**Kick-off: UV-C disinfection robot**

Hospitals want rooms disinfected between patients with nobody standing in the light. We will build a battery-powered mobile robot that maps a room, drives itself round it with UV-C light shining to all sides, and returns to its charger. Volume is 200 a year.

**Targets**
- Pass a 500 mm gap, turn on the spot within a 750 mm circle, stay under 1650 mm high and 65 kg.
- At least 150 W of UV-C source. The lit length is at least 700 mm and starts no higher than 600 mm above the floor.
- Total draw 280 W, 2.5 hours per charge with the light on.
- 0.7 m/s, ramps of 1:12, door sills of 10 mm, on dry or freshly mopped floors.
- On emergency stop or loss of power, stop within 0.4 m, even down the ramp, and stay there. One person must then be able to push it away with 50 N.
- Stay upright on a 10 degree slope in any direction.
- The light goes out when the room door opens, on a remote stop, or when a person comes within 3 m on any side.
- It must not drive off a stair head or into a table top, and must know its place after furniture has moved.
- Staff wipe it down with disinfectant. No cable may show.
- A technician changes light sources and battery with hand tools, with the robot standing.

**Given interfaces**
- Charging station: 42 V, 3 A, two contacts 108 and 130 mm above the floor, infrared beacon at 80 mm.
- Door switch and remote stop: existing wireless units, 868 MHz.

**Making**
We are a sheet-metal shop with a small machine shop, working in small lots. No moulding tools will be made for this product.

## Design

**What the floor and the ramp demand**

I size the drive at the 65 kg limit. A 1:12 ramp pulls with 65 × 9.81 × 0.083 = 53 N. Rolling drag at 2% adds 13 N, and 0.5 m/s² adds 33 N. That is 99 N, or 3.5 N m at each of two 140 mm wheels. The other hard cases are a sill, a wet floor, a stop without power and a knock high on a tall, narrow machine.

**Six tubes round a reflecting column**

Standard 30 W germicidal tubes are 894.6 mm long. Four give only 120 W and five just 150 W, with no margin; six give 180 W. The next common length, about 1200 mm, would reach past 1700 mm above a base that holds the equipment.

The tubes stand on a 152 mm circle in the flutes of a 192 mm column. A plain round column would throw much of the rear light back into the tube. Here two lobes meet in a cusp behind each tube and send it out past the glass. The column is extruded 6063, which gives flutes, ribs and screw ports in one section. Only the ribs are painted; the flutes stay bright. The holders are ceramic, since they stand in the UV-C.

**Turning inside 750 mm**

With driven wheels at one end, the far corners would sweep about a metre. I put them 5 mm from mid-length, with a castor near each corner. The farthest cover corner is then √(180² + 275²) = 329 mm from the turning centre, a 657 mm circle.

The axle runs 30 mm under the chassis plate, and 10 mm of that is needed for suspension travel. A geared motor reaching in under the plate could be 40 mm across at most, so I buy hub motors: 4 N m rated, 10 N m peak, 110 rpm, which is 0.8 m/s.

Six wheels on a rigid frame would leave the driven ones hanging over a hollow. Each motor therefore rides on two miniature rails with 10 mm of travel each way. Four tension springs, stretched 49 mm at 1.44 N/mm, give 282 N. The wheels' and carriers' own weight adds about 60 N. That is 342 N on the driven wheels: about 205 N of grip dry (0.6) and 103 N mopped (0.3).

The highest wheel load is about 200 N. Three times that, 34.5 mm from the axle's shoulder, bends the hollow 16 mm axle with 600 × 34.5 / 352 = 59 MPa.

**Standing still without power**

Shorted windings alone brake only while the wheel turns, so the robot would creep down a ramp. I take the motors with spring-applied brakes of 3.2 N m. Together they hold 2 × 3.2 / 0.07 = 91 N against 53 N. Resistors across the phases add about 29 N at full speed.

A switch under the nose opens the brakes so that the robot can be wheeled away, even with the stop button down. It also drops the drive relay, so the robot cannot drive unbraked.

**Weight low, equipment in storeys**

The 6.7 kg battery lies on the 4 mm chassis plate, between the wheels. Above it come an electronics shelf, a tray with inverter and ballasts, and the tower's seat. Four 20 × 20 × 2 posts carry the seat directly, so the covers carry no tower load. A push of 90 N at most, at the top, tips the robot lengthwise. Shared by four posts over 344 mm, that bends each with 22.5 × 344 / 787 = 10 MPa. The robot tips long before the frame suffers.

**Seeing the room and the people in it**

The lidar looks out of a slot 204 to 254 mm high. The slot's back walls run at 45 degrees, 6 mm clear of a 270 degree field. Furniture moves but ceilings do not, so a camera looks up from the top boss. Ultrasound in the nose helps with what the lidar misses.

Three presence sensors, each 130 degrees wide and 70 high, sit on ribs with their lenses just below the cap's rim. Behind the rim and tilted 45 degrees down, they would see only the legs of a person 3 m away. Tilted 27 degrees, they look 8 degrees above level and see the trunk too. They are sealed units, bedded in silicone, since the wet cloth reaches them. A depth sensor on a fourth rib looks ahead and down for stair heads and table tops.

**Covers without moulds**

At 200 a year the covers are 1.5 mm DC01, laser cut, folded, welded where corners show, and powder coated. Folding asks for straight bends, hence the bevelled deck. Only the round pieces, the cap and the stop button's well, are spun. Brackets are folded too. Milling and turning are kept for what sheet cannot do: motor mounts, foot plate, contact block, charging strips, camera mount and small turned pieces.

Disinfectant will run down the flutes. The foot plate stands 1 mm proud of the deck so that it runs off, and an 8 mm sponge ring in a 5.4 mm groove seals the joint.

A wet cloth would wring straight into the air inlet and the hatch vents. So a folded baffle, welded on above the openings, hangs 10 mm in front of the inlet and another 6 mm in front of the vents. Air passes at their feet and ends: 2150 mm² for 2080 mm² of slots, and 1542 mm² for 1237 mm² of vents.

**Two breaks for each hazard**

Ten lithium-ion cells in series suit the 42 V charger. The pack holds 37 V × 20.8 Ah = 770 Wh. Separate fuses feed drive, lamps, logic and charging.

The stop button has two contacts. One feeds the drive and lamp relays, the other the brake units and the inverter's enable input. The wireless receiver opens both lamp paths. So does each presence sensor, with two contacts: with one alone, a welded lamp relay would leave a person in the light.

Leads run inside the covers or the drive guard. The lead holes in chassis, shelf and tower seat have slit grommets with a 16 mm bore that let a plug pass. Those to the upper lamp holders and sensors go up the column. Motor leads leave through the hollow axles, with slack for the travel.

**Building it and opening it again**

The frame is welded and coated first. Castors and complete drive modules follow, then the lower cover, the wired shelf, the tower and the lamp tray. Shims on the posts set the tower's height and lean. The battery slides in from the rear, and the upper cover comes down over the column.

For a battery change, two screws free the rear panel and its fittings are disconnected, then three plugs and two nuts free the tray. For lamps, the top boss unscrews, the cap lifts off and each tube turns out by a quarter turn. Most fuses sit behind the rear hatch. Reaching the shelf takes longer: cap, tubes, sensors, upper cover and lamp tray must come off first.

**Check against the brief**

*Size.* Met. The covers are 360 mm wide, and castors swung sideways reach about 425 mm of the 500 mm gap. Turning circle 657 mm of 750, height 1462 mm of 1650.

*Mass.* Met by estimate. My budget was 52 kg; the pieces add up to about 57 kg of the 65 allowed. To be weighed.

*Light.* Met: 180 W (150 needed), lit from 517 mm (600 allowed) to the cap's rim at 1330 mm, which is 813 mm (700 needed).

*Power and run time.* The draw is narrowly missed: my sum comes to about 284 W with the screen lit. The software darkens it under the lamps (3 W), which leaves 281 W, and one more watt has to be found. With a new pack the run time is met by estimate, at 770 / 281 = 2.7 h; 9% lost to age uses that up, so a larger pack has to be worked out. Both are to be tested.

*Speed and ramp.* Met on a dry floor: 0.8 m/s, which the software caps at 0.7, and 3.5 N m needed against 4 N m rated. On a mopped ramp the margin is thin, 99 N against 103 N of grip. With the wheels at the lower end of their travel only 85 N of grip is left, enough to climb steadily at 66 N but not to pull away at 0.5 m/s²; the software must start there at 19 / 65 = 0.29 m/s² or less, to be tested.

*Sills.* Missed from rest on a mopped floor. At a 10 mm edge a driven wheel needs friction of 0.60 (36/60), twice what a wet floor gives. The 75 mm front castors need 0.93 × 148 = 137 N, against 103 N of grip. Dry, the driven wheel is right at the limit without a run-up. The software always takes one (16 J at 0.7 m/s, against 6.4 J for the lift); to be tested.

*Stopping.* At 65 kg down the ramp, 21 J against about 70 N is 0.30 m, plus 0.04 m while the brakes close: met on a dry floor. On a wet one the wheels may slide: 103 N of grip and 6 N of castor drag, less 53 N, would need 0.41 m from 0.8 m/s, a miss. So the software caps the speed at 0.7 m/s, for 16 / 56 + 0.04 = 0.33 m; to be tested. In a hollow, 85 N of grip would give 16 / 38 + 0.04 = 0.46 m, a miss: the software must slow to 0.6 m/s down ramps (0.35 m), if the buyer agrees. Full braking comes close to lifting the rear castors, about 131 N against 135 N; higher brake resistors have to be worked out.

*Pushing away.* Met on the level while the robot is switched on, at 10 to 15 N. Missed up the ramp, at 66 N: the buyer must be asked whether 50 N holds there. Let go, it would roll off, so the release must spring shut, and sit where the person pushing can hold it. Missed when it is switched off or its battery is flat: the brakes stay shut and slip at about 105 N. The release switch needs a reserve battery, its size to be worked out.

*Slope.* Met by estimate. With castors turned inward the half track is 114 mm under a centre of mass near 330 mm, so it tips at 19 degrees. The narrow track remains a weakness: about 45 N sideways at the cap tips it. Low side outriggers must catch it; their reach has to be worked out within the 500 mm gap and above the sills. At 240 mm from the middle they withstand 45 × 240 / 114 = 95 N at best, so a harder push stays an open risk: the buyer must say what push to allow for.

*People.* Door and remote stop: the 868 MHz receiver cuts both lamp paths; its match with the existing units has to be confirmed. Presence at 3 m: to be tested. The sensors see a person there up to about 1.32 + 3 × 0.148 = 1.76 m above the floor.

*Stairs, table tops and position.* Provided for ahead, to be tested. Nothing watches for stairs or table tops behind, so the software must reverse only onto the charger.

*Wiping.* Missed: screen, loudspeaker and tower foot are sealed, and baffles shield the air inlet and the hatch vents, but the gaps in the rear panel are open to a wet cloth. They need a seal that still lets the panel come off for the battery, to be worked out. The 2 mm gap round the lidar and the 0.5 mm gap round the ultrasonic sensor are open too: the first needs a sponge ring under the slot's floor, the second a bead of silicone. The 0.8 mm seam under the upper cover's front wall needs a sponge strip. The baffles are to be tested with a wet cloth, and cooling is to be measured behind them.

*Hidden cables, lamp and battery change.* Met.

*Charger.* Met: strips at 108 and 130 mm, receivers at 80 mm. A full charge takes about 20.8 / 3 = 7 h.

The model that follows doesn't yet have the larger pack, the higher brake resistors, the reserve battery, the sprung release, the outriggers, the seals of rear panel, front seam, lidar and ultrasonic sensor, or the last watt's saving. All of them hold up its release.

design.py (build123d, millimetres) builds the pieces and their assembly, and ends with product, the parts list, where each made piece names the folder of its shop programs. Its other words: bodies: what moves as one, the first standing still; joins: how the copies of a body hold; joints: a tree, each at 0 in the pose drawn; after: joints that move first; holds_by: the pair that keeps a setting, or hand, or load; stops: copies that meet at the end of a range; rolls: how it runs on the floor; springs: their two ends; cables: drawn only; order: each copy with the way it comes from, and how far; show: about six seconds of the product at work; along: threaded on before the wire is fixed; yearly: how many are made in a year; spec: the ratings, loads, sizes and flows of such a product; drives: what moves each axis. Part 1 of 4:

FILE: design.py
import math
from functools import cache

from build123d import *


# ---- Outside
WIDTH, LENGTH, HEIGHT = 360, 540, 1462
SIDE, FRONT = WIDTH / 2, LENGTH / 2
SHEET, THICK, PLATE = 1.5, 3, 4  # the three gauges
SHOULDER = 2 * SHEET  # outside radius of a fold in the thin gauge
SEAM_GAP = 0.2  # between flanges that meet at a welded corner
CASTOR_H = 100
SKIRT = CASTOR_H + PLATE
SEAM, DECK, BEVEL = 355, 485, 20
BEVEL_R = 3  # inside radius of the deck's folds
SEAM_LINE, PANEL_DROP = 0.8, 0.7  # the rear panel ends lower, and has room to rise as its foot swings out
SLOT_LOW, SLOT_HIGH, SLOT_END, SLOT_BACK = 204, 254, 26, 165
SLOT_LAND = 5  # floor and roof behind the slot wall
NOSE_R, NOSE_HALF = 15, 140
LIP, SILL, SILL_END = 22, 9, 250  # inward flanges of the covers
EAR_X, EAR_W, EAR_YS = 165, 24, (-135, 140)  # lower cover screws
PLUG_YS, PLUG_HOLE, PLUG_HEAD = (-198, -18, 146), 16, 22
LID_SCREW_X = 169  # under the plugs
SCREEN, SCREEN_Y = (178, 102), 170
SCREEN_STUDS, SCREEN_FLANGE = (212, 80), (192, 116)
GASKET_T, GASKET_GAP, GASKET_W, GASKET_R = 4, 2.8, 6, 10  # sponge rubber round the screen, squeezed by 30%
GRILLE_AT, GRILLE_PITCH, GRILLE_HOLE, GRILLE_RINGS = (18, -187), 4.5, 2, 5
FAN_Z, FAN, FAN_DEPTH, FAN_PITCH = 405, 80, 25, 71.5
INLET_SLOTS, INLET_PITCH, INLET_SLOT = 13, 5.5, (40, 4)  # 2080 mm2 of slots
INLET_BAFFLE = (110, 54, 10)  # width, height and gap; it hangs between the fan's screws, and passes 2150 mm2 at its foot and ends
FAN_SPACER = 10  # keeps the fan's hub off the slots
SONAR, SONAR_Z = (80, 32), 128
SONAR_STUDS = 100
GUARD, GUARD_Z = (350, 190), 32
GUARD_WINDOW, GUARD_LIP, GUARD_SCREWS, GUARD_NOTCH = (48, 136), (140, 20), (80, 212), (30, 6)
GUARD_BAY = (14, 70)  # each window runs on inward under the holding brake

# ---- Rear face: x and height
HATCH, HATCH_Z, HATCH_SCREWS = (192, 86), 297, (90.5, 76)
HATCH_FRAME, HATCH_WAY = (216, 108), (174, 66)
TONGUE = 13  # the hatch frame runs on upward, behind the upper cover's wall
LUG_X, LUG, LUG_SCREW = 92, (24, 22, 18), 14.5  # the rear panel stands on two lugs
VENT, VENT_PITCH, VENT_HOLE, VENT_DROP = (35, 5), 5, 3, 12
VENT_BAFFLE = (188, 36, 6)  # it stands out less than the charging strips
STOP_AT, CUP_MOUTH, CUP_FLOOR, CUP_DEPTH = (-79, 176), 60, 42, 30
CUP_FLANGE = 80
METER_AT, METER = (0, 192), (60, 40)
PORT_AT, PORT = (0, 152), (30, 20)
BEZEL = 2  # by which a snap-in front overlaps its cut-out
INLET_AT, BUTTON_AT = (78, 183), (113, 186)
TAB_W, TAB_Z, STEP_W, STEP = 122, 62, 160, 2
STRIP_ZS, STRIP_L, STRIP_W, STRIP_BOW = (108, 130), 84, 11, 2.5
STRIP_SUNK, STRIP_SCREWS, TERMINAL_L, TERMINAL_IN = 3, 44, 16, 5.5
SURROUND = (92, 18)
EYE_Z, EYE_PITCH, EYE_RING, EYE = 80, 30, 22, 14
BLOCK, BLOCK_Z, BLOCK_STUDS = (118, 76, 6), 103, (104, 60)

# ---- Tower
TOWER_Y, COLUMN_D, LAMPS = -28, 192, 6
RIB_ANGLE, LAMP_R = 24, 76
FLUTE_R, FLUTE_LOBE = 16, (-7, 11)  # two lobes meet in a cusp behind each tube, and throw its light out past it
COLUMN_WALL, PORT_R, PORT_BOSS, PORT_WEB, PORT_TAP = 2.2, 88, 9, 6, 18  # screw ports inside the ribs
TUBE_D, TUBE_L, TUBE_CAP = 26, 894.6, 15  # T8, 30 W
PIN_D, PIN_L, PIN_PITCH = 2.4, 7.1, 12.7  # G13
HOLDER_H = 16  # the floor of the pin slot stands 8.4 above the foot plate
HEAD_HOLDER_H, HOLDER_SCREWS, TUBE_FLOAT = 12, 20, 0.9
COLUMN_L = HOLDER_H + TUBE_L + TUBE_FLOAT + HEAD_HOLDER_H
FOOT, DECK_HOLE = DECK + 1, 195  # the foot plate stands through the deck and proud of it, so that liquid runs off the flutes
PILOT_D, PILOT_LEAD = DECK_HOLE - 1, 1  # its pilot centres the upper cover
FOOT_D, FOOT_T, GROOVE_W, GROOVE_DEPTH = 220, 12, 10, 5.4  # the deck lies on its rim; the groove inside the rim sets the gasket's squeeze
DECK_GASKET_T, DECK_GASKET_W = 8, 8  # squeezed by 33%, and still by 25% with the deck 0.6 off the rim; drawn free, about the middle of its groove
GASKET_D, RIM_DROP = PILOT_D + 2 * DECK_GASKET_W, FOOT - DECK + SHEET
HEAD = FOOT + COLUMN_L
CAP_D, CAP_LOW, CAP_TOP, CAP_R = 240, 1330, 1424, 30
BOSS_D, BOSS_EDGE = 64, 2
STEM_THREAD, STEM_PITCH, STEM_D, STEM_FLANGE, STEM_BORE = 45, 1.5, 52, 70, 22
STEM_H, STEM_SCREW_R, STEM_COLLAR, STEM_RELIEF, RELIEF_DEPTH = 27, 30.5, 1, 3.15, 1.2
STEM_SEAT = CAP_TOP - SHEET - HEAD - THICK
BOSS_TAP, BOSS_ROOF, APERTURE, WINDOW_D, WINDOW_SEAT, WINDOW_T = 19, 4, 25, 30, 30.2, 2
CAMERA_SCREWS, CAMERA_TAP = 30, 8
RISER_R, WIRE_HOLE, HOLDER_SPIGOT = 48, 10, (9.6, 5)  # ways for the lamp leads; each holder's spigot lines its hole
HEAD_SPIGOT_L, HEAD_LEADS = 11, 6  # the upper holders take their leads from the side, so high above the head plate
SPACER_D, SPACER_L = 12, 22
HEAD_SPACER_L = 4.5  # lifts the head screws to 0.5 under the cap, which bears on them when leaned on
SEAT_Z = FOOT - FOOT_T - SPACER_L - PLATE
SEAT_HOLE, SEAT_WASHER = 10, (6.4, 17, 3)  # the seat shifts 2 each way on its screws
SHIM_T, SHIM_SLOT = 2, 7  # the middle of a set from 0.5 to 4 in steps of 0.5, which levels the tower and sets its height
PRESENCE_RIBS, DEPTH_RIB = (240, 120, 0), 60  # sensors on the ribs, in the tubes' shadow, with their lenses just below the cap's rim
PRESENCE, DEPTH_SENSOR = (22, 26, 9), (34, 26, 9)
PRESENCE_BEVEL, DEPTH_BEVEL = (10, 5), (6, 6)  # each looks out and down through a bevel at its foot, by 27 and by 45 degrees
SENSOR_Z, SENSOR_SCREW, SENSOR_TAP, SENSOR_BORE = CAP_LOW - 4, 19, 7.5, 14  # a spigot with the lead locates it, a screw above holds it

# ---- Frame
CHASSIS = (352, 524)
NOTCH_X, NOTCH_L, TAB_NOTCH = (87, 167), 148, (128, 40)
AXLE_BAY = (13, 56)  # each notch runs on inward round the motor flange and the axle's end
POST, POST_WALL, POST_CAP, POST_PLAY = 20, 2, 6, 0.15  # each post stands in a socket of the chassis
POST_XS, POST_YS = (84, 60), (-150, 115)  # the battery tray slides out between the rear pair
REAR_RAIL = 12  # square bar, shallow enough to let the battery pass
SHELF_Z, SHELF_SCREW_X = 270, 35
SHELF_W, SHELF_YS, RIM = 310, (-255, 205), 13
TRAY_W, TRAY_YS = 300, (-135, 100)  # it passes sideways between the posts
PILLAR_X, PILLAR_YS, PILLAR_L = 138, (-125, 91), 80
SHELF_TOP = SHELF_Z + SHEET
TRAY_Z = SHELF_TOP + PILLAR_L
TRAY_TOP = TRAY_Z + SHEET

# ---- Castors
CASTOR_X, CASTOR_Y, CASTOR_TURN = 144, 206, 14
CASTOR_D, CASTOR_W, TRAIL, CASTOR_HUB, CASTOR_RACE, CASTOR_T = 75, 32, 30, 41, 58, 2.5
CASTOR_PLATE, CASTOR_HOLES, CASTOR_HOLE = (67, 77), (51.5, 61.5), 8.2
CASTOR_SEAT, NUT_ROOM = (357, 81), 14  # the chassis is wider over the castors, and the sills are notched for their nuts

# ---- Drive module: x outward from the robot's middle, y from the axle
AXLE_Y, WHEEL_D, WHEEL_W, WHEEL_X = 5, 140, 42, 142
AXLE_Z = WHEEL_D / 2
RIM_D, AXLE_D, AXLE_END, AXLE_FLAT, AXLE_BORE = 112, 16, 77, 7, 9.5  # phase, feedback and brake leads leave side by side
TRAVEL = 10  # each way
WEB_X, WING_Y, WING_X, BRACKET_TOP = 86, 79, 142, 195
FOOT_Y, FOOT_FROM, FOOT_SCREW_XS, FOOT_SCREW_Y = 116, 100, (110, 132), 104
RAIL_Y, RAIL_Z, RAIL_L, RAIL_PITCH, RAIL_H, CARRIAGE_HOLES = 34, 152, 80, 25, 13, 20  # MGN12H, the rail tapped from below
MOTOR_PLATE, MOTOR_PLATE_ZS, MOTOR_PLATE_RS = (96, 8), (46, 246), (24, 4, 3)
PLATE_X = WEB_X + RAIL_H
PLATE_FACE = PLATE_X + MOTOR_PLATE[1]
FLANGE_D, FLANGE_T, SPIGOT_D, SPIGOT_L, FLANGE_HOLES = 50, 12, 25, 8.5, (38, 14)  # the flange lies behind the motor plate, the brake in front of it
FLANGE_HEAD_BORE, FLANGE_HEAD_SINK = 7.5, 3.5
STOP_D, STOP_ZS = 12, (126, 170)
ANCHOR_D, ANCHOR_L, ANCHOR_NECK, ANCHOR_GROOVE, ANCHOR_ZS = 10, 18, 7.2, 2.65, (122, 237)
SPRING_X, SPRING_Y = PLATE_X + MOTOR_PLATE[1] / 2, (MOTOR_PLATE[0] / 2 + WING_Y - THICK) / 2
SPRING_WIRE, SPRING_D, SPRING_COILS, SPRING_FREE = 1.8, 16, 26, 75  # 70 N as fitted, 56 to 85 over the travel; the drive wheels carry 60% of the weight
SPRING_Z = ANCHOR_ZS[0] - (ANCHOR_NECK + SPRING_WIRE) / 2
SPRING_L = ANCHOR_ZS[1] - ANCHOR_ZS[0] + ANCHOR_NECK + SPRING_WIRE

# ---- Electrics: sizes, places, and plugs measured from each unit's middle
BATTERY, BATTERY_PLUGS = (130, 240, 135), {"main": (-50, 95), "charge": (50, 95), "switch": (50, 70)}  # plugs on the rear face
PAD, PAD_SIZE, PAD_R, PAD_Y, PAD_Z = 5, (70, 50), 8, 85, 32  # foam on all six sides of the pack
DRAWER = (BATTERY[0] + 9, BATTERY[1] + 9, 60)  # inside of the battery tray: the side pads are squeezed by 0.5
DRAWER_LIP, DRAWER_EAR, DRAWER_STUD_Z, DRAWER_HOLE = (80, 35.5), 95, 30, 7  # the front lip passes 10 from each post
RAMP_AT, RAMP_L, RAMP_ANGLE = 41, 9, 25  # it ends in a ramp, which finds its way under the keeper bar
DRAWER_BACK = POST_YS[0] - POST / 2
DRAWER_TOP = SKIRT + DRAWER[2]
BATTERY_Y = DRAWER_BACK + DRAWER[1] / 2
BATTERY_Z = SKIRT + SHEET + 0.7 * PAD  # the strap squeezes the pads above and below by 30%
STRAP_Z = BATTERY_Z + BATTERY[2] + 0.7 * PAD
STRAP_W, STRAP_SCREW, STRAP_END = PAD_SIZE[0], DRAWER[1] / 2 + 15, DRAWER[1] / 2 + 22
KEEPER, KEEPER_SLOT, KEEPER_PLAY = (144, 28), 12, 0.2  # the bar slides 2.5 up or down on its studs, and is set on the lip with a feeler
KEEPER_Y, KEEPER_Z = POST_YS[1] + POST / 2, DRAWER_TOP + KEEPER_PLAY + KEEPER[1] / 2
LIDAR_Y, LIDAR_Z, LIDAR_D, LIDAR_SCREW_R = 213, 170, 70, 26
STAND_W, STAND_L, STAND_SCREWS = 84, 66, (108, 44)
STAND_Z, STAND_WINDOW = CASTOR_H - SHEET, (92, 78)  # the lidar goes up through the chassis
DRIVER, DRIVER_BASE, DRIVER_SCREWS, DRIVER_PLUG_YS, DRIVER_PLUG_Z = (88, 150, 31), 4.5, (70, 140), (-50, -32, -14), 22  # supply or data, feedback, phases
BRAKE, BRAKE_ATS = (36, 62, 24), ((-66, 53), (66, 53))  # under the chassis, beside the driver
BRAKE_PLUGS = {"driver": -22.5, "coil": -7.5, "release": 7.5, "motor": 22.5}
RELEASE, RELEASE_AT, RELEASE_PLUG = (50, 34, 30), (-82, 228), 16  # the brakes' release switch: a finger reaches its lever under the nose
RELEASE_BUSH, RELEASE_LEVER, RELEASE_THROW = (12, 11), 18, 26
ANTENNA, ANTENNA_STUD, ANTENNA_AT = (46, 15), (12, 12), (30, 146)  # under the chassis, outside the steel covers
PLUG_H, EAR_T, EAR_OUT = 7, 3, 7  # keyed plugs and fixing ears of the bought units
BOARD_T, BOARD_Z, BOARD_EDGE = 1.6, SHELF_Z + 10, 5
POWER_BOARD, POWER_AT = (170, 76), (0, -212)
POWER_PLUGS = {"lamps": (-62, 24), "battery": (-38, 24), "drive": (-14, 24), "12 V": (8, 28), "5 V": (26, 28),
               "meter": (8, 14), "sense": (26, 14), "strips": (48, 28), "socket": (66, 28), "charge": (57, -20)}
CONTROL_BOARD, CONTROL_AT, CONTROL_PITCH, CONTROL_END = (62, 190), (-120, -14), 24, 87
CONTROL_PLUGS = {name: (s * CONTROL_PITCH, k * CONTROL_PITCH) for s, row in (
    (-1, ("stop", "dock a", "dock b", "lamp relay", "inverter", "sonar", "fan")),
    (1, ("driver", "brakes", "drive relay", "sense", "supply", "serial", "interlock"))) for k, name in enumerate(row, -3)}
CONTROL_PLUGS |= {"presence": (0, -CONTROL_END), "release": (0, CONTROL_END)}
COMPUTER, COMPUTER_AT = (170, 170), (0, 5)
COMPUTER_HOLES = [(78.7, -74.8), (-78.8, -52), (78.7, 80.1), (-78.8, 80.1)]  # mini-ITX holes C, F, H and J, the I/O edge at -y
SINK, SINK_FAN, STANDOFF_D = (76, 96, 26), (50, 10), 5.4
COMPUTER_PLUGS = {"usb": (-50, -72), "speaker": (-25, -72), "camera": (0, -72), "depth": (25, -72), "supply": (50, -72),
                  "serial": (-50, 72), "attitude": (-25, 72), "lidar": (0, 72), "screen": (25, 72), "radio": (50, 72)}
RELAY, RELAY_ATS, RELAY_PLUG = (36, 52, 30), ((-131, -211), (131, -211)), 17  # lamps, drive
TAP_FUSE, TAP_FUSE_ATS, TAP_FUSE_PLUG = (18, 28, 20), ((-99, -224), (99, -224)), 7  # one beside each relay, behind the hatch
CONVERTER, CONVERTER_ATS, CONVERTER_PLUG = (54, 70, 26), ((120, -65), (120, 50)), 22  # 12 V, 5 V
RADIO, RADIO_AT, RADIO_PLUG = (50, 70, 22), (92, 170), 20
RECEIVER, RECEIVER_AT, RECEIVER_PLUG = (40, 50, 20), (0, 180), 12
ATTITUDE, ATTITUDE_AT = (40, 40, 14), (-80, 170)
INVERTER, INVERTER_AT, INVERTER_PLUG, INVERTER_INLET = (80, 160, 55), (0, -92), 30, 20
BALLAST, BALLAST_YS, BALLAST_PLUG = (40, 210, 30), (-24, 24, 72), 92
CHASSIS_WAYS = ((-85, -87), (85, -87), (-85, 97))  # grommets
SHELF_WAYS = {"battery": (-50, -163.5), "charge": (50, -163.5), "driver data": (-75, -112), "driver supply": (75, -112),
              "left": (-99, -185), "right": (99, -185), "front": (0, 147), "antenna": ANTENNA_AT}
TRAY_EARTHS, SEAT_EARTHS = ((130, -62), (130, -95)), ((88, 60), (-88, 60))  # earth studs
HEAD_EARTH, COVER_EARTH = (-30, 52), (130, -170)  # the first from the tower's axis
LUG_T, LUG_TUBE, LUG_REACH, TAB_REACH = 1.6, 4.2, 14, 24  # their ring terminals, and the tab that the cover's lead plugs onto
WASHER = (6.4, 12, 1.6)  # lifts the cover's terminal and the battery tray's nuts over the unthreaded feet of their weld studs
WAY_D, WAY_BORE, CABLE_BEND, CORE_D = 20, 16, 3.3, 1.8  # every way lets a plug pass

LEAD_IN = 0.5  # chamfer of bores, spigots and turned ends
CLEAR = {3: 3.4, 4: 4.5, 5: 5.5, 6: 6.6}  # ISO 273 clearance holes
CORE = {3: 2.5, 4: 3.3, 5: 4.2, 6: 5}  # tapping drills
CLINCH = {4: 5.4, 6: 8.7}  # holes for self-clinching nuts

UP = (Align.CENTER, Align.CENTER, Align.MIN)
DOWN = (Align.CENTER, Align.CENTER, Align.MAX)
SIGNS = (-1, 1)


def grid(dx, dy, about=(0, 0)):
    """The four corners of a hole pattern."""
    return [(about[0] + i * dx / 2, about[1] + j * dy / 2) for j in SIGNS for i in SIGNS]


def ring(radius, count=LAMPS, start=0):
    return [(radius * math.cos(math.radians(start + 360 * k / count)), radius * math.sin(math.radians(start + 360 * k / count))) for k in range(count)]


def at(x, y, z, way=(0, 0, 1)):
    """A place whose z axis points this way."""
    return Location(Plane((x, y, z), x_dir=(0, 1, 0) if way[0] else (1, 0, 0), z_dir=way))


def under(x, y, z):
    return at(x, y, z, (0, 0, -1))


def ears(size, about=(0, 0), across=False):
    """The two fixing holes of a cased unit."""
    reach = size[1] / 2 + EAR_OUT
    return [(about[0] + s * reach * across, about[1] + s * reach * (not across)) for s in SIGNS]


POSTS = [(s * x, y) for x, y in zip(POST_XS, POST_YS) for s in SIGNS]
PILLARS = [(s * PILLAR_X, y) for y in PILLAR_YS for s in SIGNS]
CASTORS = grid(2 * CASTOR_X, 2 * CASTOR_Y)
CASTOR_BOLTS = [p for c in CASTORS for p in grid(*CASTOR_HOLES, c)]
FOOT_BOLTS = [(s * x, AXLE_Y + t * FOOT_SCREW_Y) for s in SIGNS for x in FOOT_SCREW_XS for t in SIGNS]
EAR_SCREWS = [(s * EAR_X, y) for s in SIGNS for y in EAR_YS]
LUG_SCREWS = [(s * LUG_X, SHEET + LUG_SCREW - FRONT) for s in SIGNS]
LID_SCREWS = [(s * LID_SCREW_X, y) for s in SIGNS for y in PLUG_YS]
STRAP_SCREWS = [(0, s * STRAP_SCREW) for s in SIGNS]
BRAKE_EARS = [p for c in BRAKE_ATS for p in ears(BRAKE, c)]
SHELF_SCREWS = [(s * SHELF_SCREW_X, y) for y in (POST_YS[0] + (POST - REAR_RAIL) / 2, POST_YS[1] + PLATE / 2) for s in SIGNS]
HATCH_HOLES = [(i * HATCH_SCREWS[0], j * HATCH_SCREWS[1] / 2) for j in SIGNS for i in (-1, 0, 1)]
POWER_HOLES = [(i * (POWER_BOARD[0] / 2 - BOARD_EDGE), j * (POWER_BOARD[1] / 2 - BOARD_EDGE)) for j in SIGNS for i in SIGNS] + [(-3, 33), (-3, -33)]
CONTROL_HOLES = grid(CONTROL_BOARD[0] - 2 * BOARD_EDGE, CONTROL_BOARD[1] - 2 * BOARD_EDGE) + [(0, 0)]
BOARD_HOLES = [(c[0] + x, c[1] + y) for c, holes in ((POWER_AT, POWER_HOLES), (CONTROL_AT, CONTROL_HOLES), (COMPUTER_AT, COMPUTER_HOLES)) for x, y in holes]
SHELF_EARS = [*(p for c in RELAY_ATS for p in ears(RELAY, c)), *(p for c in TAP_FUSE_ATS for p in ears(TAP_FUSE, c)),
              *(p for c in CONVERTER_ATS for p in ears(CONVERTER, c)),
              *ears(RADIO, RADIO_AT, True), *ears(RECEIVER, RECEIVER_AT, True), *ears(ATTITUDE, ATTITUDE_AT, True)]
TRAY_EARS = [*ears(INVERTER, INVERTER_AT, True), *(p for y in BALLAST_YS for p in ears(BALLAST, (0, y), True))]
LAMP_START = 180 / LAMPS
RISERS = [(s * RISER_R, 0) for s in SIGNS]
SENSOR_RIBS = (*PRESENCE_RIBS, DEPTH_RIB)
PLATE_WAYS = [*RISERS, (0, 0)]
SEAT_WAYS = PLATE_WAYS + ring(LAMP_R, start=LAMP_START)
RAIL_SCREWS = [(s * RAIL_Y, RAIL_Z + k * RAIL_PITCH) for s in SIGNS for k in (-1, 0, 1)]
CARRIAGE_SCREWS = [p for s in SIGNS for p in grid(CARRIAGE_HOLES, CARRIAGE_HOLES, (s * RAIL_Y, RAIL_Z))]
FLANGE_SCREWS = grid(*FLANGE_HOLES)
GRILLE = [(0, 0), *(p for k in range(1, GRILLE_RINGS + 1) for p in ring(k * GRILLE_PITCH, 6 * k))]


def folded(*points, t=SHEET, r=None, radii=None):
    """The section of a folded sheet, which lies to the left of the line through the points; r is the inside radius, or radii has one for each fold."""
    line, radii = [Vector(p) for p in points], radii or [r or t] * len(points)
    ways = [(b - a).normalized() for a, b in zip(line, line[1:])]
    lefts = [Vector(-w.Y, w.X) for w in ways]
    far = [p + (a + b) * (t / (1 + a.dot(b))) for p, a, b in zip(line, lefts[:1] + lefts, lefts + lefts[-1:])]
    with BuildSketch() as section:
        Polygon(*line, *far[::-1], align=None)
        for near, other, a, b, radius in zip(line[1:], far[1:], ways, ways[1:], radii):
            outer, inner = (near, other) if a.cross(b).Z > 0 else (other, near)
            fillet(section.vertices().sort_by_distance(outer)[0], radius + t)
            fillet(section.vertices().sort_by_distance(inner)[0], radius)
    return section.sketch


# ======================================================================== Frame

@cache
def make_chassis():
    with BuildPart() as chassis:
        with BuildSketch():
            RectangleRounded(*CHASSIS, 12)
            with GridLocations(0, 2 * CASTOR_Y, 1, 2):
                RectangleRounded(*CASTOR_SEAT, 2)
            with Locations([(s * sum(NOTCH_X) / 2, AXLE_Y) for s in SIGNS]):  # the wheels hang through here
                RectangleRounded(NOTCH_X[1] - NOTCH_X[0], NOTCH_L, 6, mode=Mode.SUBTRACT)
            with Locations([(s * NOTCH_X[0], AXLE_Y) for s in SIGNS]):
                RectangleRounded(2 * AXLE_BAY[0], AXLE_BAY[1], 6, mode=Mode.SUBTRACT)
            with Locations((0, -CHASSIS[1] / 2)):  # room for the contact block
                RectangleRounded(TAB_NOTCH[0], 2 * TAB_NOTCH[1], 6, mode=Mode.SUBTRACT)
            with Locations((0, LIDAR_Y)):
                RectangleRounded(*STAND_WINDOW, 4, mode=Mode.SUBTRACT)
            with Locations(POSTS):  # sockets; the posts are welded in from below, and stay open there
                RectangleRounded(POST + 2 * POST_PLAY, POST + 2 * POST_PLAY, 1.5 * POST_WALL, mode=Mode.SUBTRACT)
        extrude(amount=PLATE)
        with Locations(CASTOR_BOLTS + FOOT_BOLTS):
            Hole(CLINCH[6] / 2)
        with Locations(EAR_SCREWS + LUG_SCREWS):
            Hole(5 / 2)
        with Locations(list(CHASSIS_WAYS)):
            Hole(WAY_D / 2)
        with Locations(ANTENNA_AT):
            Hole(ANTENNA_STUD[0] / 2 + 0.25)
        with Locations(RELEASE_AT):
            Hole(RELEASE_BUSH[0] / 2 + 0.25)
        with Locations(grid(*GUARD_SCREWS, (0, AXLE_Y)) + grid(*DRIVER_SCREWS, (0, AXLE_Y)) + grid(*STAND_SCREWS, (0, LIDAR_Y)) + BRAKE_EARS):
            Hole(4 / 2)  # M4
    return chassis.part


POST_L = SEAT_Z - SHIM_T - POST_CAP - CASTOR_H
RAIL_SPANS = [2 * x - POST for x in POST_XS]


@cache
def make_post():
    with BuildPart() as post:
        with BuildSketch():
            RectangleRounded(POST, POST, 1.5 * POST_WALL)
            RectangleRounded(POST - 2 * POST_WALL, POST - 2 * POST_WALL, 0.5 * POST_WALL, mode=Mode.SUBTRACT)
        extrude(amount=POST_L)
    return post.part


@cache
def make_post_cap():
    with BuildPart() as cap:
        with BuildSketch():
            RectangleRounded(POST, POST, 1.5 * POST_WALL)
        extrude(amount=POST_CAP)
        Hole(6 / 2)  # M6
    return cap.part


@cache
def make_rear_rail():
    with BuildPart() as rail:
        Box(RAIL_SPANS[0], REAR_RAIL, REAR_RAIL)
        with GridLocations(2 * SHELF_SCREW_X, 0, 2, 1):
            Hole(4 / 2)  # M4
    return rail.part


@cache
def make_front_rail():
    with BuildPart() as rail:
        with BuildSketch(Plane.YZ):  # angle 20 x 20 x 4
            Rectangle(POST, PLATE, align=(Align.MIN, Align.MIN))
            Rectangle(PLATE, POST, align=(Align.MIN, Align.MIN))
        extrude(amount=RAIL_SPANS[1] / 2, both=True)
        with Locations([(s * SHELF_SCREW_X, (POST + PLATE) / 2) for s in SIGNS]):
            Hole(4 / 2)  # M4
    return rail.part


@cache
def make_keeper_bar():
    with BuildPart() as bar:
        with BuildSketch():
            RectangleRounded(*KEEPER, 4)
            with GridLocations(2 * POST_XS[1], 0, 2, 1):
                SlotOverall(KEEPER_SLOT, DRAWER_HOLE, rotation=90, mode=Mode.SUBTRACT)
        extrude(amount=THICK)
    return bar.part


@cache
def make_seat_shim():
    with BuildPart() as shim:
        with BuildSketch():
            RectangleRounded(POST, POST, 2)
            with Locations((POST / 2, 0)):  # open at one side, so that it goes in with the screw in place
                SlotCenterToCenter(POST, SHIM_SLOT, mode=Mode.SUBTRACT)
        extrude(amount=SHIM_T)
    return shim.part


def open_box(x, y, tall, lip):
    """A floor with four walls; front and rear are folded outward to lips."""
    wall = tall - SHOULDER
    with BuildPart() as box:
        with BuildSketch(Plane.XZ):  # floor and sides
            add(folded((-x, wall), (-x, 0), (x, 0), (x, wall)))
        extrude(amount=y - SHOULDER, both=True)
        with BuildSketch(Plane.YZ):  # front and rear
            add(folded((-y, wall), (-y, 0), (y, 0), (y, wall)))
        extrude(amount=x - SHOULDER, both=True)
        with BuildSketch(Plane.YZ):  # their lips
            add(folded((y, SHOULDER), (y, tall - SHEET), (y + lip[1], tall - SHEET)))
            mirror(about=Plane.YZ)
        extrude(amount=lip[0] / 2, both=True)
    return box.part


@cache
def make_drive_guard():
    x, y, tall = GUARD[0] / 2, GUARD[1] / 2, CASTOR_H - GUARD_Z
    wall = tall - SHOULDER
    with BuildPart() as guard:
        add(open_box(x, y, tall, GUARD_LIP))
        with Locations([(0, s * (y - SHEET / 2), SHOULDER) for s in SIGNS]):  # walls run on to close the corners
            Box(2 * (x - SHEET - SEAM_GAP), SHEET, wall - SHOULDER, align=UP)
        with Locations([(s * (x - SHEET / 2), 0, SHOULDER) for s in SIGNS]):
            Box(SHEET, 2 * y, wall - SHOULDER, align=UP)
        with Locations([(way[0], math.copysign(y, way[1]), wall) for way in CHASSIS_WAYS]):  # room for the grommets
            Box(GUARD_NOTCH[0], 2 * SHOULDER, GUARD_NOTCH[1], align=DOWN, mode=Mode.SUBTRACT)
        with BuildSketch():
            with Locations([(s * WHEEL_X, 0) for s in SIGNS]):
                RectangleRounded(*GUARD_WINDOW, 5)
            with Locations([(s * (WHEEL_X - GUARD_WINDOW[0] / 2), 0) for s in SIGNS]):
                RectangleRounded(2 * GUARD_BAY[0], GUARD_BAY[1], 5)
        extrude(amount=SHEET, mode=Mode.SUBTRACT)
        with Locations(grid(*GUARD_SCREWS)):
            Hole(5 / 2)
    return guard.part


@cache
def make_battery_tray():
    x, y, tall = DRAWER[0] / 2 + SHEET, DRAWER[1] / 2 + SHEET, DRAWER[2]
    wall = tall - SHOULDER
    with BuildPart() as tray:
        add(open_box(x, y, tall, DRAWER_LIP))
        with BuildSketch(Plane.YZ):  # the front lip runs on into its ramp
            crest = Vector(y + RAMP_AT, tall - SHEET)
            add(folded((y + DRAWER_LIP[1], tall - SHEET), crest, crest + Vector(RAMP_L, 0).rotate(Axis.Z, -RAMP_ANGLE)))
        extrude(amount=DRAWER_LIP[0] / 2, both=True)
        with Locations([(s * (x - SHEET / 2), 0, SHOULDER) for s in SIGNS]):  # walls run on to close the corners
            Box(SHEET, DRAWER[1] - 2 * SEAM_GAP, wall - SHOULDER, align=UP)
        with Locations((0, y - SHEET / 2, SHOULDER)):
            Box(2 * x, SHEET, wall - SHOULDER, align=UP)
        with BuildSketch(Plane.XZ.offset(y)):  # the rear wall runs on as two ears, which lie on the posts
            with Locations((0, tall / 2)):
                RectangleRounded(2 * DRAWER_EAR, wall - SHOULDER, 4)
            with Locations([(s * POST_XS[0], DRAWER_STUD_Z) for s in SIGNS]):
                Circle(DRAWER_HOLE / 2, mode=Mode.SUBTRACT)
        extrude(amount=-SHEET)
        with Locations(STRAP_SCREWS):
            Hole(CLINCH[4] / 2)
    return tray.part


def hat(width, tall, reach, t=SHEET):
    """The section of a strap with two feet."""
    return folded((-reach, 0), (-width / 2, 0), (-width / 2, tall), (width / 2, tall), (width / 2, 0), (reach, 0), t=t)


@cache
def make_battery_strap():
    with BuildPart() as strap:
        with BuildSketch(Plane.YZ):
            add(hat(DRAWER[1], STRAP_Z - DRAWER_TOP, STRAP_END, THICK))
        extrude(amount=STRAP_W / 2, both=True)
        with Locations(STRAP_SCREWS):
            Hole(5.5 / 2)
    return strap.part


@cache
def make_battery_pad():
    with BuildPart() as pad:
        with BuildSketch():
            RectangleRounded(*PAD_SIZE, PAD_R)
        extrude(amount=PAD)
    return pad.part


@cache
def make_lidar_stand():
    with BuildPart() as stand:
        with BuildSketch(Plane.XZ):
            add(hat(STAND_W, LIDAR_Z - STAND_Z - SHEET, STAND_SCREWS[0] / 2 + 9))
        extrude(amount=STAND_L / 2, both=True)
        with Locations(grid(*STAND_SCREWS)):
            Hole(5 / 2)
        with Locations(ring(LIDAR_SCREW_R, 3, 90)):
            Hole(CLEAR[3] / 2)
    return stand.part


def pan(width, ys, nuts):
    """A tray with its rims folded down."""
    with BuildPart() as tray:
        with BuildSketch(Plane.XZ):
            add(folded((-width / 2 + SHEET, SHEET - RIM), (-width / 2 + SHEET, 0), (width / 2 - SHEET, 0), (width / 2 - SHEET, SHEET - RIM)))
        extrude(amount=(ys[1] - ys[0]) / 2 - SHOULDER, both=True)
        with BuildSketch(Plane.YZ):
            half = (ys[1] - ys[0]) / 2 - SHEET
            add(folded((-half, SHEET - RIM), (-half, 0), (half, 0), (half, SHEET - RIM)))
        extrude(amount=width / 2 - SHOULDER, both=True)
        with BuildSketch():
            with Locations((0, -sum(ys) / 2)):
                with Locations(PILLARS):
                    Circle(CLEAR[4] / 2)
                with Locations(nuts):
                    Circle(CLINCH[4] / 2)
        extrude(amount=SHEET, mode=Mode.SUBTRACT)
    return tray.part


@cache
def make_shelf():
    with BuildPart() as shelf:
        add(pan(SHELF_W, SHELF_YS, SHELF_EARS))
        with BuildSketch():  # it drops over the four posts
            with Locations([(x, y - sum(SHELF_YS) / 2) for x, y in POSTS]):
                RectangleRounded(POST + 3, POST + 3, 2)
        extrude(amount=SHEET, mode=Mode.SUBTRACT)
        with Locations((0, -sum(SHELF_YS) / 2)):
            with Locations(list(SHELF_WAYS.values())):
                Hole(WAY_D / 2)
            with Locations(SHELF_SCREWS):
                Hole(5 / 2)
            with Locations(BOARD_HOLES):
                Hole(STANDOFF_D / 2)
    return shelf.part


@cache
def make_lamp_tray():
    with BuildPart() as tray:
        add(pan(TRAY_W, TRAY_YS, TRAY_EARS))
        with Locations([(x, y - sum(TRAY_YS) / 2) for x, y in TRAY_EARTHS]):
            Hole(4 / 2)
    return tray.part


# ======================================================================== Drive module

@cache
def make_drive_bracket():
    fold = SKIRT + 2 * THICK
    with BuildPart() as bracket:
        with BuildSketch(Plane.XY.offset(fold)):  # web and wings
            add(folded((WING_X, WING_Y), (WEB_X - THICK, WING_Y), (WEB_X - THICK, -WING_Y), (WING_X, -WING_Y), t=THICK))
        extrude(amount=BRACKET_TOP - fold)
        with BuildSketch(Plane.YZ.offset(FOOT_FROM)):  # feet
            add(folded((WING_Y - THICK, fold + 10), (WING_Y - THICK, SKIRT), (FOOT_Y, SKIRT), t=THICK))
            mirror(about=Plane.YZ)
        extrude(amount=WING_X - FOOT_FROM)
        with BuildSketch(Plane.XZ):  # the wings slope down to the feet
            Polygon((SPRING_X, BRACKET_TOP), (WING_X, fold + 15), (WING_X, BRACKET_TOP), align=None)
            with Locations((SPRING_X, ANCHOR_ZS[0])):
                Circle(CLEAR[4] / 2)
        extrude(amount=WING_Y, both=True, mode=Mode.SUBTRACT)
        with Locations([(x, s * FOOT_SCREW_Y) for x in FOOT_SCREW_XS for s in SIGNS]):
            Hole(7 / 2, 2 * SEAM)
        with BuildSketch(Plane.YZ.offset(WEB_X)):
            with Locations(RAIL_SCREWS):  # the rails float here until the motor plate has set them parallel
                Circle(CLEAR[4] / 2)
            with Locations([(0, z) for z in STOP_ZS]):
                Circle(CLEAR[5] / 2)
        extrude(amount=-THICK, mode=Mode.SUBTRACT)
    return bracket.part


STOP_SLOT = (STOP_D + 2 * TRAVEL, STOP_D + 1, 5)
EDGE_TAP, EDGE_DRILL, HEAD_BORE, HEAD_SINK = 10, 13, 6, 3


@cache
def make_motor_plate():
    width, thick = MOTOR_PLATE
    with BuildPart() as plate:
        with BuildSketch() as outline:
            with Locations((0, sum(MOTOR_PLATE_ZS) / 2)):
                Rectangle(width, MOTOR_PLATE_ZS[1] - MOTOR_PLATE_ZS[0])
            fillet(outline.vertices().group_by(Axis.Y)[0], MOTOR_PLATE_RS[0])
            fillet(outline.vertices().group_by(Axis.Y)[-1], MOTOR_PLATE_RS[1])
            with Locations((0, MOTOR_PLATE_ZS[0])):  # open below, so that the wheel drops out with its flange
                SlotCenterToCenter(2 * (AXLE_Z - MOTOR_PLATE_ZS[0]), SPIGOT_D, rotation=90, mode=Mode.SUBTRACT)
            fillet(outline.vertices().group_by(Axis.Y)[0].filter_by(lambda v: abs(v.X) < SPIGOT_D / 2 + 1), MOTOR_PLATE_RS[2])
            with Locations([(0, z) for z in STOP_ZS]):
                RectangleRounded(*STOP_SLOT, rotation=90, mode=Mode.SUBTRACT)
        extrude(amount=thick)
        with Locations([(y, z, thick) for y, z in CARRIAGE_SCREWS]):
            CounterBoreHole(CLEAR[3] / 2, HEAD_BORE / 2, HEAD_SINK)
        with Locations((0, AXLE_Z)):
            with Locations(FLANGE_SCREWS):
                Hole(4 / 2)  # M4
        with Locations([at(s * width / 2, ANCHOR_ZS[1], thick / 2, (s, 0, 0)) for s in SIGNS]):  # M4 for the spring anchors
            Hole(4 / 2, EDGE_TAP)
            Hole(CORE[4] / 2, EDGE_DRILL)
    return plate.part


SPIGOT_PLAY = 0.04


@cache
def make_motor_flange():
    with BuildPart() as flange:
        Cylinder(FLANGE_D / 2, FLANGE_T, align=UP)
        Cylinder((SPIGOT_D - SPIGOT_PLAY) / 2, SPIGOT_L, align=DOWN)
        Hole(AXLE_D / 2)
        rims = flange.edges().filter_by(GeomType.CIRCLE).group_by(Axis.Z)
        chamfer(rims[0] + rims[-1], LEAD_IN)
        with Locations([(x, y, FLANGE_T) for x, y in FLANGE_SCREWS]):
            CounterBoreHole(CLEAR[4] / 2, FLANGE_HEAD_BORE / 2, FLANGE_HEAD_SINK)
        with Locations(at(0, FLANGE_D / 2, FLANGE_T / 2, (0, 1, 0))):  # M6 set screw onto the axle's flat
            Hole(6 / 2, FLANGE_D / 2)
    return flange.part


STOP_L = PLATE_FACE - WEB_X


@cache
def make_travel_stop():
    with BuildPart() as stop:
        Cylinder(STOP_D / 2, STOP_L, align=UP)
        chamfer(stop.edges().filter_by(GeomType.CIRCLE), LEAD_IN)
        Hole(5 / 2)  # M5
    return stop.part


ANCHOR_REACH, ANCHOR_BORE = SPRING_Y - MOTOR_PLATE[0] / 2, 4.2


@cache
def make_spring_anchor():
    with BuildPart() as anchor:
        Cylinder(ANCHOR_D / 2, ANCHOR_L, align=UP)
        chamfer(anchor.edges().filter_by(GeomType.CIRCLE), LEAD_IN)
        with BuildSketch(Plane.XZ):  # the hook lies in this groove
            with Locations((ANCHOR_NECK / 2, ANCHOR_REACH)):
                Rectangle(ANCHOR_D, ANCHOR_GROOVE, align=(Align.MIN, Align.CENTER))
        revolve(axis=Axis.Z, mode=Mode.SUBTRACT)
        Hole(ANCHOR_BORE / 2)
    return anchor.part


@cache
def make_spring():
    hook = (SPRING_D - SPRING_WIRE) / 2
    with BuildPart() as spring:
        with Locations((0, 0, 2 * hook - 1.5 * SPRING_WIRE)):
            Cylinder(SPRING_D / 2, SPRING_L - 4 * hook + 3 * SPRING_WIRE, align=UP)
        Hole(SPRING_D / 2 - SPRING_WIRE, 2 * SPRING_L)
        with Locations((0, 0, hook), (0, 0, SPRING_L - hook)):
            Torus(hook, SPRING_WIRE / 2, rotation=(90, 0, 0))
        Cylinder(SPRING_D, SPRING_L, align=UP, mode=Mode.INTERSECT)
    return spring.part


# ======================================================================== Covers

def side_panel():
    with BuildPart() as panel:
        with BuildSketch(Plane.XZ):
            add(folded((SIDE - SILL, SKIRT), (SIDE, SKIRT), (SIDE, SEAM), (SIDE - LIP, SEAM)))
        extrude(amount=FRONT - SHEET, both=True)
        with BuildSketch(Plane.YZ):  # lidar slot, room for the nose, and the relief of the sill
            with Locations((SLOT_END, SLOT_LOW)):
                Rectangle(FRONT, SLOT_HIGH - SLOT_LOW, align=(Align.MIN, Align.MIN))
            with Locations((SILL_END, SKIRT)):
                Rectangle(FRONT, SLOT_LOW - SKIRT, align=(Align.MIN, Align.MIN))
                Rectangle(SHEET, SHOULDER + 1, align=(Align.MAX, Align.MIN))
        extrude(amount=SIDE, mode=Mode.SUBTRACT)
        with BuildSketch(Plane.XY.offset(SKIRT)):
            add(folded((SIDE, SILL_END), (SIDE, FRONT), (NOSE_HALF, FRONT), r=NOSE_R - SHEET))
        extrude(amount=SLOT_LOW - SKIRT)
        with BuildSketch(Plane.XY.offset(SKIRT)):  # ears for the screws from below
            with Locations([(EAR_X - 9, y) for y in EAR_YS]):
                Rectangle(SIDE - SILL - EAR_X + 9, EAR_W, align=(Align.MIN, Align.CENTER))
            with Locations([(EAR_X, y) for y in EAR_YS]):
                Circle(CLINCH[4] / 2, mode=Mode.SUBTRACT)
        extrude(amount=SHEET)
        with Locations([(x, y, SKIRT) for x, y in CASTOR_BOLTS if x > CASTOR_X]):
            Box(NUT_ROOM, NUT_ROOM, SHEET, align=UP, mode=Mode.SUBTRACT)
        with Locations([(LID_SCREW_X, y, SEAM) for y in PLUG_YS]):
            Hole(CLINCH[4] / 2, SHEET)
    return panel.part


@cache
def make_right_panel():
    return side_panel()


@cache
def make_left_panel():
    with BuildPart() as panel:
        mirror(make_right_panel(), about=Plane.YZ)
    return panel.part


@cache
def make_rear_panel():
    with BuildPart() as panel:
        with BuildSketch():
            for width, low in ((WIDTH, SKIRT), (STEP_W, SKIRT - STEP), (TAB_W, TAB_Z)):
                with Locations((0, low)):
                    Rectangle(width, SEAM - PANEL_DROP - low, align=(Align.CENTER, Align.MIN))
            with Locations((0, HATCH_Z)):
                RectangleRounded(HATCH[0] + 1.2, HATCH[1] + 1.2, 2.6, mode=Mode.SUBTRACT)
            for place, size in ((METER_AT, METER), (PORT_AT, PORT)):
                with Locations(place):
                    Rectangle(size[0] - 2 * BEZEL + 0.4, size[1] - 2 * BEZEL + 0.4, mode=Mode.SUBTRACT)
            for place, hole in ((STOP_AT, CUP_MOUTH), (INLET_AT, 8.2), (BUTTON_AT, 19.2)):
                with Locations(place):
                    Circle(hole / 2, mode=Mode.SUBTRACT)
            with Locations([(0, z) for z in STRIP_ZS]):
                SlotOverall(SURROUND[0] + 0.8, SURROUND[1] + 0.8, mode=Mode.SUBTRACT)
            with Locations([(s * EYE_PITCH / 2, EYE_Z) for s in SIGNS]):
                Circle(EYE_RING / 2 + 0.4, mode=Mode.SUBTRACT)
        extrude(amount=-SHEET)
    return panel.part


@cache
def make_panel_lug():
    width, reach, tall = LUG
    with BuildPart() as lug:
        with BuildSketch(Plane.YZ):
            add(folded((0, tall), (0, 0), (reach, 0)))
        extrude(amount=width / 2, both=True)
        with Locations((0, LUG_SCREW)):
            Hole(CLINCH[4] / 2)
    return lug.part


SLOT_CORNER = SIDE - SHEET + SLOT_END - SLOT_BACK  # half the width of the slot wall's middle face


def slot_plan():
    """Floor and roof of the lidar slot: all that lies ahead of the wall, and a land behind it."""
    inner, back, shift = SIDE - SHEET, SLOT_BACK - SLOT_LAND, SLOT_LAND * math.sqrt(2)
    with BuildSketch() as plan:
        corner = SLOT_CORNER + SLOT_LAND - shift
        Polygon((0, back), (corner, back), (inner, SLOT_END - shift), (inner, FRONT - SHOULDER), (0, FRONT - SHOULDER), align=None)
        mirror(about=Plane.YZ)
    return plan.sketch


@cache
def make_slot_floor():
    with BuildPart() as floor:
        with BuildSketch(Plane.XY.offset(SLOT_LOW)):
            add(slot_plan())
            with Locations((0, FRONT - SHEET - 200)):
                RectangleRounded(WIDTH - 2 * SHEET, 400, NOSE_R - SHEET, mode=Mode.INTERSECT)
            with Locations((0, LIDAR_Y)):
                Circle(LIDAR_D / 2 + 2, mode=Mode.SUBTRACT)
        extrude(amount=-SHEET)
        with BuildSketch(Plane.YZ):  # the nose
            add(folded((FRONT, SKIRT), (FRONT, SLOT_LOW), (FRONT - 10, SLOT_LOW)))
        extrude(amount=NOSE_HALF, both=True)
        with Locations((0, FRONT, SONAR_Z)):
            Box(SONAR[0] + 1, 10, SONAR[1] + 1, mode=Mode.SUBTRACT)
    return floor.part

@cache
def make_slot_roof():
    with BuildPart() as roof:
        with BuildSketch(Plane.XY.offset(SLOT_HIGH)):
            add(slot_plan())
        extrude(amount=SHEET)
        with BuildSketch(Plane.YZ):  # the brow
            add(folded((FRONT - 10, SLOT_HIGH), (FRONT, SLOT_HIGH), (FRONT, SEAM)))
        extrude(amount=SIDE - SHEET - 0.5, both=True)
        with Locations((0, FRONT - SHEET / 2, SLOT_HIGH + SHOULDER)):  # it covers the side panels' edges
            Box(WIDTH, SHEET, SEAM - SLOT_HIGH - SHOULDER, align=UP)
    return roof.part


@cache
def make_slot_wall():
    end = SIDE - SHEET - 0.3
    with BuildPart() as wall:
        with BuildSketch():
            add(folded((end, SLOT_END + 0.3), (SLOT_CORNER, SLOT_BACK), (-SLOT_CORNER, SLOT_BACK), (-end, SLOT_END + 0.3)))
        extrude(amount=SLOT_HIGH - SLOT_LOW)
    return wall.part


@cache
def make_hatch_frame():
    with BuildPart() as frame:
        with BuildSketch():
            with Locations((0, TONGUE / 2)):
                RectangleRounded(HATCH_FRAME[0], HATCH_FRAME[1] + TONGUE, 8)
            RectangleRounded(*HATCH_WAY, 3, mode=Mode.SUBTRACT)
        extrude(amount=-THICK)
        with Locations(HATCH_HOLES):
            Hole(3 / 2)  # M3
    return frame.part


@cache
def make_hatch():
    with BuildPart() as hatch:
        with BuildSketch():
            RectangleRounded(*HATCH, 2)
            with Locations(HATCH_HOLES):
                Circle(CLEAR[3] / 2, mode=Mode.SUBTRACT)
            with Locations((0, -VENT_DROP)):
                with GridLocations(VENT_PITCH, VENT_PITCH, *VENT):
                    Circle(VENT_HOLE / 2, mode=Mode.SUBTRACT)
        extrude(amount=-SHEET)
    return hatch.part


def drip_baffle(width, tall, gap):
    """A folded strip that hangs in front of a wall's openings; air passes at its foot and ends."""
    with BuildPart() as baffle:
        with BuildSketch(Plane.YZ):
            add(folded((tall / 2, 0), (tall / 2, gap + SHEET), (-tall / 2, gap + SHEET)))
        extrude(amount=width / 2, both=True)
    return baffle.part


@cache
def make_inlet_baffle():
    return drip_baffle(*INLET_BAFFLE)


@cache
def make_vent_baffle():
    return drip_baffle(*VENT_BAFFLE)


STOP_HOLE = 16.2
CUP_LINE = ((STOP_HOLE / 2, 0), (CUP_FLOOR / 2, 0), (CUP_MOUTH / 2 - 1, CUP_DEPTH), (CUP_FLANGE / 2, CUP_DEPTH))


@cache
def make_stop_cup():
    with BuildPart() as cup:
        with BuildSketch(Plane.XZ):
            add(folded(*CUP_LINE[::-1], r=2 * SHEET))
        revolve(axis=Axis.Z)
    return cup.part


def lid_flanks(reach, along, lip):
    """Deck, two opposite bevels and their walls, mitred at the ends; the section lies across x."""
    wall = SEAM if lip else SEAM + SEAM_LINE
    half = [(reach - lip, wall)] * bool(lip) + [(reach, wall), (reach, DECK - BEVEL), (reach - BEVEL, DECK), (0, DECK)]
    tangent, slope = (BEVEL_R + SHEET) * math.tan(math.radians(22.5)), BEVEL * math.sqrt(2)
    top, low = along - BEVEL - tangent, along - (tangent + SHEET) / math.sqrt(2) - SEAM_GAP
    with BuildPart() as flanks:
        with BuildSketch(Plane.XZ):
            add(folded(*half, radii=[SHEET] * bool(lip) + [BEVEL_R] * 2))
        extrude(amount=along, both=True)
        with BuildSketch(Plane((reach - BEVEL, 0, DECK), x_dir=(1, 0, -1), z_dir=(1, 0, 1))):
            Polygon((-LENGTH, 0), (LENGTH, 0), (LENGTH, low), (slope - tangent, low), (tangent, top), (-LENGTH, top), align=None)
            mirror(about=Plane.XZ)
        extrude(amount=LENGTH, both=True, mode=Mode.INTERSECT)
        with Locations((reach - SHEET / 2, 0, wall + SHOULDER * bool(lip))):  # the walls run on to close the corners
            Box(SHEET, 2 * (along - (SHEET + SEAM_GAP) * bool(lip)), DECK - BEVEL - tangent - wall - SHOULDER * bool(lip), align=UP)
        mirror(about=Plane.YZ)
    return flanks.part


PLUG_PLACES = [at(s * (SIDE - BEVEL / 2), y, DECK - BEVEL / 2, (s, 0, 1)) for s in SIGNS for y in PLUG_YS]


@cache
def make_upper_cover():
    with BuildPart() as cover:
        add(lid_flanks(SIDE, FRONT, LIP))
        add(lid_flanks(FRONT, SIDE, 0), rotation=(0, 0, 90))
        with BuildSketch(Plane.XY.offset(DECK)):
            with Locations((0, TOWER_Y)):
                Circle(DECK_HOLE / 2)
            with Locations((0, SCREEN_Y)):
                RectangleRounded(SCREEN[0] + 1, SCREEN[1] + 1, 3.5)
            with Locations(GRILLE_AT):
                with Locations(GRILLE):
                    Circle(GRILLE_HOLE / 2)
        extrude(amount=-SHEET, mode=Mode.SUBTRACT)
        with BuildSketch(Plane((0, FRONT, FAN_Z), x_dir=(1, 0, 0), z_dir=(0, -1, 0))):  # air inlet
            with GridLocations(INLET_PITCH, 0, INLET_SLOTS, 1):
                Rectangle(*INLET_SLOT, rotation=90)
            with GridLocations(FAN_PITCH, FAN_PITCH, 2, 2):
                Circle(CLEAR[4] / 2)
        extrude(amount=SHEET, mode=Mode.SUBTRACT)
        with Locations(PLUG_PLACES):
            Hole(PLUG_HOLE / 2, SHEET)
        with Locations([(x, y, SEAM) for x, y in LID_SCREWS]):
            Hole(5 / 2, SHEET)
    return cover.part


@cache
def make_deck_gasket():
    with BuildPart() as gasket:
        Cylinder(GASKET_D / 2, DECK_GASKET_T, align=UP)
        Hole(PILOT_D / 2)
    return gasket.part


@cache
def make_screen_gasket():
    with BuildPart() as gasket:
        with BuildSketch():
            RectangleRounded(*SCREEN_FLANGE, GASKET_R)
            offset(amount=-GASKET_W, mode=Mode.SUBTRACT)
        extrude(amount=GASKET_T)
    return gasket.part


EYE_SUNK, EYE_BARREL, STUD_HOLE, BLOCK_R = 4, 12.5, 6, 4
EYE_SEAT, STRIP_POCKET = EYE + 0.4, (STRIP_L + 0.3, STRIP_W + 0.3)


@cache
def make_contact_block():
    with BuildPart() as block:
        with BuildSketch():
            with Locations((0, BLOCK_Z)):
                RectangleRounded(*BLOCK[:2], BLOCK_R)
        extrude(amount=-BLOCK[2])
        with BuildSketch():  # these stand through the rear panel
            with Locations([(0, z) for z in STRIP_ZS]):
                SlotOverall(*SURROUND)
            with Locations([(s * EYE_PITCH / 2, EYE_Z) for s in SIGNS]):
                Circle(EYE_RING / 2)
        extrude(amount=SHEET)
        with BuildSketch(Plane.XY.offset(SHEET)):
            with Locations([(0, z) for z in STRIP_ZS]):
                SlotOverall(*STRIP_POCKET)
        extrude(amount=-STRIP_SUNK, mode=Mode.SUBTRACT)
        with Locations([(s * EYE_PITCH / 2, EYE_Z, SHEET) for s in SIGNS]):
            CounterBoreHole(EYE_BARREL / 2, EYE_SEAT / 2, EYE_SUNK)
        with Locations([(s * STRIP_SCREWS / 2, z) for z in STRIP_ZS for s in SIGNS]):
            Hole(CLEAR[3] / 2)
        with Locations(grid(*BLOCK_STUDS, (0, BLOCK_Z))):
            Hole(STUD_HOLE / 2)
    return block.part


STRIP_HALF = (STRIP_L - STRIP_W) / 2
STRIP_ARC = (STRIP_HALF ** 2 + STRIP_BOW ** 2) / (2 * STRIP_BOW)
STRIP_TAP, STRIP_DRILL = 6.5, 7.5


@cache
def make_charging_strip():
    r, crown = STRIP_W / 2, STRIP_SUNK + STRIP_BOW
    with BuildPart() as strip:
        with BuildSketch(Plane.YZ):  # a half-round section, swept along the bow
            with Locations((0, crown)):
                Circle(r)
                Rectangle(STRIP_W, 2 * crown, align=(Align.CENTER, Align.MAX))
        swing = math.degrees(math.asin(STRIP_HALF / STRIP_ARC))
        revolve(axis=Axis((0, 0, crown - STRIP_ARC), (0, 1, 0)), revolution_arc=2 * swing)
        split(bisect_by=Plane.YZ.offset(STRIP_HALF), keep=Keep.BOTTOM)
        split(bisect_by=Plane.XY, keep=Keep.TOP)
        half_end = strip.faces().sort_by(Axis.X)[-1].split(Plane.XZ, Keep.BOTTOM)
        revolve(half_end, Axis((STRIP_HALF, 0, 0), (0, 0, -1)), 180)
        mirror(about=Plane.YZ)
        with Locations([under(s * STRIP_SCREWS / 2, 0, 0) for s in SIGNS]):
            Hole(3 / 2, STRIP_TAP)  # M3
            Hole(CORE[3] / 2, STRIP_DRILL)
    return strip.part


# ======================================================================== Tower

def column_section():
    """Six ribs and six flutes, with a screw port inside each rib."""
    outer, edge, lobe = COLUMN_D / 2, math.radians(LAMP_START - RIB_ANGLE / 2), Vector(FLUTE_LOBE)
    lip = Vector(outer * math.cos(edge) - LAMP_R, outer * math.sin(edge)) - lobe
    flare = math.atan2(lip.Y, lip.X) - math.asin(FLUTE_R / lip.length)
    with BuildSketch() as section:
        for wall, mode in ((0, Mode.ADD), (COLUMN_WALL, Mode.SUBTRACT)):
            r = FLUTE_R + wall
            root = lobe + Vector(-r * math.sin(flare), r * math.cos(flare))
            tip = root + Vector(math.cos(flare), math.sin(flare)) * (2 * FLUTE_R)
            with BuildSketch(mode=mode) as skin:
                Circle(outer - wall)
                with PolarLocations(LAMP_R, LAMPS, LAMP_START):
                    with Locations([(lobe.X, s * lobe.Y) for s in SIGNS]):
                        Circle(r, mode=Mode.SUBTRACT)
                    Polygon(root, (root.X, -root.Y), (tip.X, -tip.Y), tip, align=None, mode=Mode.SUBTRACT)
                fillet(skin.vertices().filter_by(lambda v: math.hypot(v.X, v.Y) > outer - wall - 0.1 and abs(v.Y) > 1), 0.6 if wall else 1.5)
                fillet(skin.vertices().filter_by(lambda v: math.hypot(v.X, v.Y) < LAMP_R - TUBE_D / 2), 1)  # the cusps
        with PolarLocations(PORT_R, LAMPS):
            Circle(PORT_BOSS / 2)
            Rectangle(outer - PORT_R - 1, PORT_WEB, align=(Align.MIN, Align.CENTER))
            Circle(CORE[5] / 2, mode=Mode.SUBTRACT)
            Rectangle(PORT_BOSS, 2, align=(Align.MAX, Align.CENTER), mode=Mode.SUBTRACT)
    return section.sketch


def on_rib(angle, z):
    """A place on the face of a rib, z pointing out of it and y upward."""
    return Rot(Z=angle) * at(COLUMN_D / 2, 0, z, (1, 0, 0))


@cache
def make_column():
    with BuildPart() as column:
        with BuildSketch():
            add(column_section())
        extrude(amount=COLUMN_L)
        with Locations((0, 0, 0), (0, 0, COLUMN_L)):
            with PolarLocations(PORT_R, LAMPS):
                Cylinder(5 / 2, 2 * PORT_TAP, mode=Mode.SUBTRACT)  # M5
        with Locations([on_rib(angle, SENSOR_Z - FOOT) for angle in SENSOR_RIBS]):
            Hole(WIRE_HOLE / 2, SENSOR_BORE)
            with Locations((0, SENSOR_SCREW)):
                Hole(3 / 2, SENSOR_TAP)  # M3
    return column.part


@cache
def make_foot_plate():
    pilot, rim = PILOT_D / 2, FOOT_T - RIM_DROP
    with BuildPart() as plate:
        with BuildSketch(Plane.XZ):  # pilot with its lead-in, gasket groove and rim
            Polygon((0, 0), (FOOT_D / 2, 0), (FOOT_D / 2, rim), (pilot + GROOVE_W, rim), (pilot + GROOVE_W, rim - GROOVE_DEPTH), (pilot, rim - GROOVE_DEPTH),
                    (pilot, FOOT_T - PILOT_LEAD), (pilot - PILOT_LEAD, FOOT_T), (0, FOOT_T), align=None)
        revolve(axis=Axis.Z)
        with Locations(PLATE_WAYS):
            Hole(WAY_BORE / 2)
        chamfer(plate.edges().filter_by(GeomType.CIRCLE).filter_by(lambda edge: edge.radius < WAY_BORE), LEAD_IN)
        with PolarLocations(PORT_R, LAMPS):
            Hole(CLEAR[5] / 2)
        with PolarLocations(LAMP_R, LAMPS, LAMP_START):
            Hole(WIRE_HOLE / 2)
            with GridLocations(0, HOLDER_SCREWS, 1, 2):
                Hole(CLEAR[3] / 2)
    return plate.part


@cache
def make_lamp_plate():
    with BuildPart() as plate:
        Cylinder(COLUMN_D / 2, THICK, align=UP)
        with PolarLocations(PORT_R, LAMPS):
            Hole(CLEAR[5] / 2)
        with Locations(PLATE_WAYS):
            Hole(WAY_D / 2)
        with PolarLocations(LAMP_R, LAMPS, LAMP_START):
            Hole(WIRE_HOLE / 2)
            with GridLocations(0, HOLDER_SCREWS, 1, 2):
                Hole(CLEAR[3] / 2)
        with PolarLocations(STEM_SCREW_R, 3):
            Hole(3 / 2)  # M3
        with Locations(HEAD_EARTH):
            Hole(4 / 2)
    return plate.part


@cache
def make_tower_seat():
    with BuildPart() as seat:
        with BuildSketch():
            with Locations((0, sum(POST_YS) / 2 - TOWER_Y)):
                RectangleRounded(COLUMN_D + 4, POST_YS[1] - POST_YS[0] + POST + 4, 10)
        extrude(amount=PLATE)
        with PolarLocations(PORT_R, LAMPS):
            Hole(CLEAR[5] / 2)
        with Locations(SEAT_WAYS):
            Hole(WAY_D / 2)
        with Locations([(x, y - TOWER_Y) for x, y in POSTS]):
            Hole(SEAT_HOLE / 2)
        with Locations([(x, y - TOWER_Y) for x, y in SEAT_EARTHS]):
            Hole(4 / 2)
    return seat.part
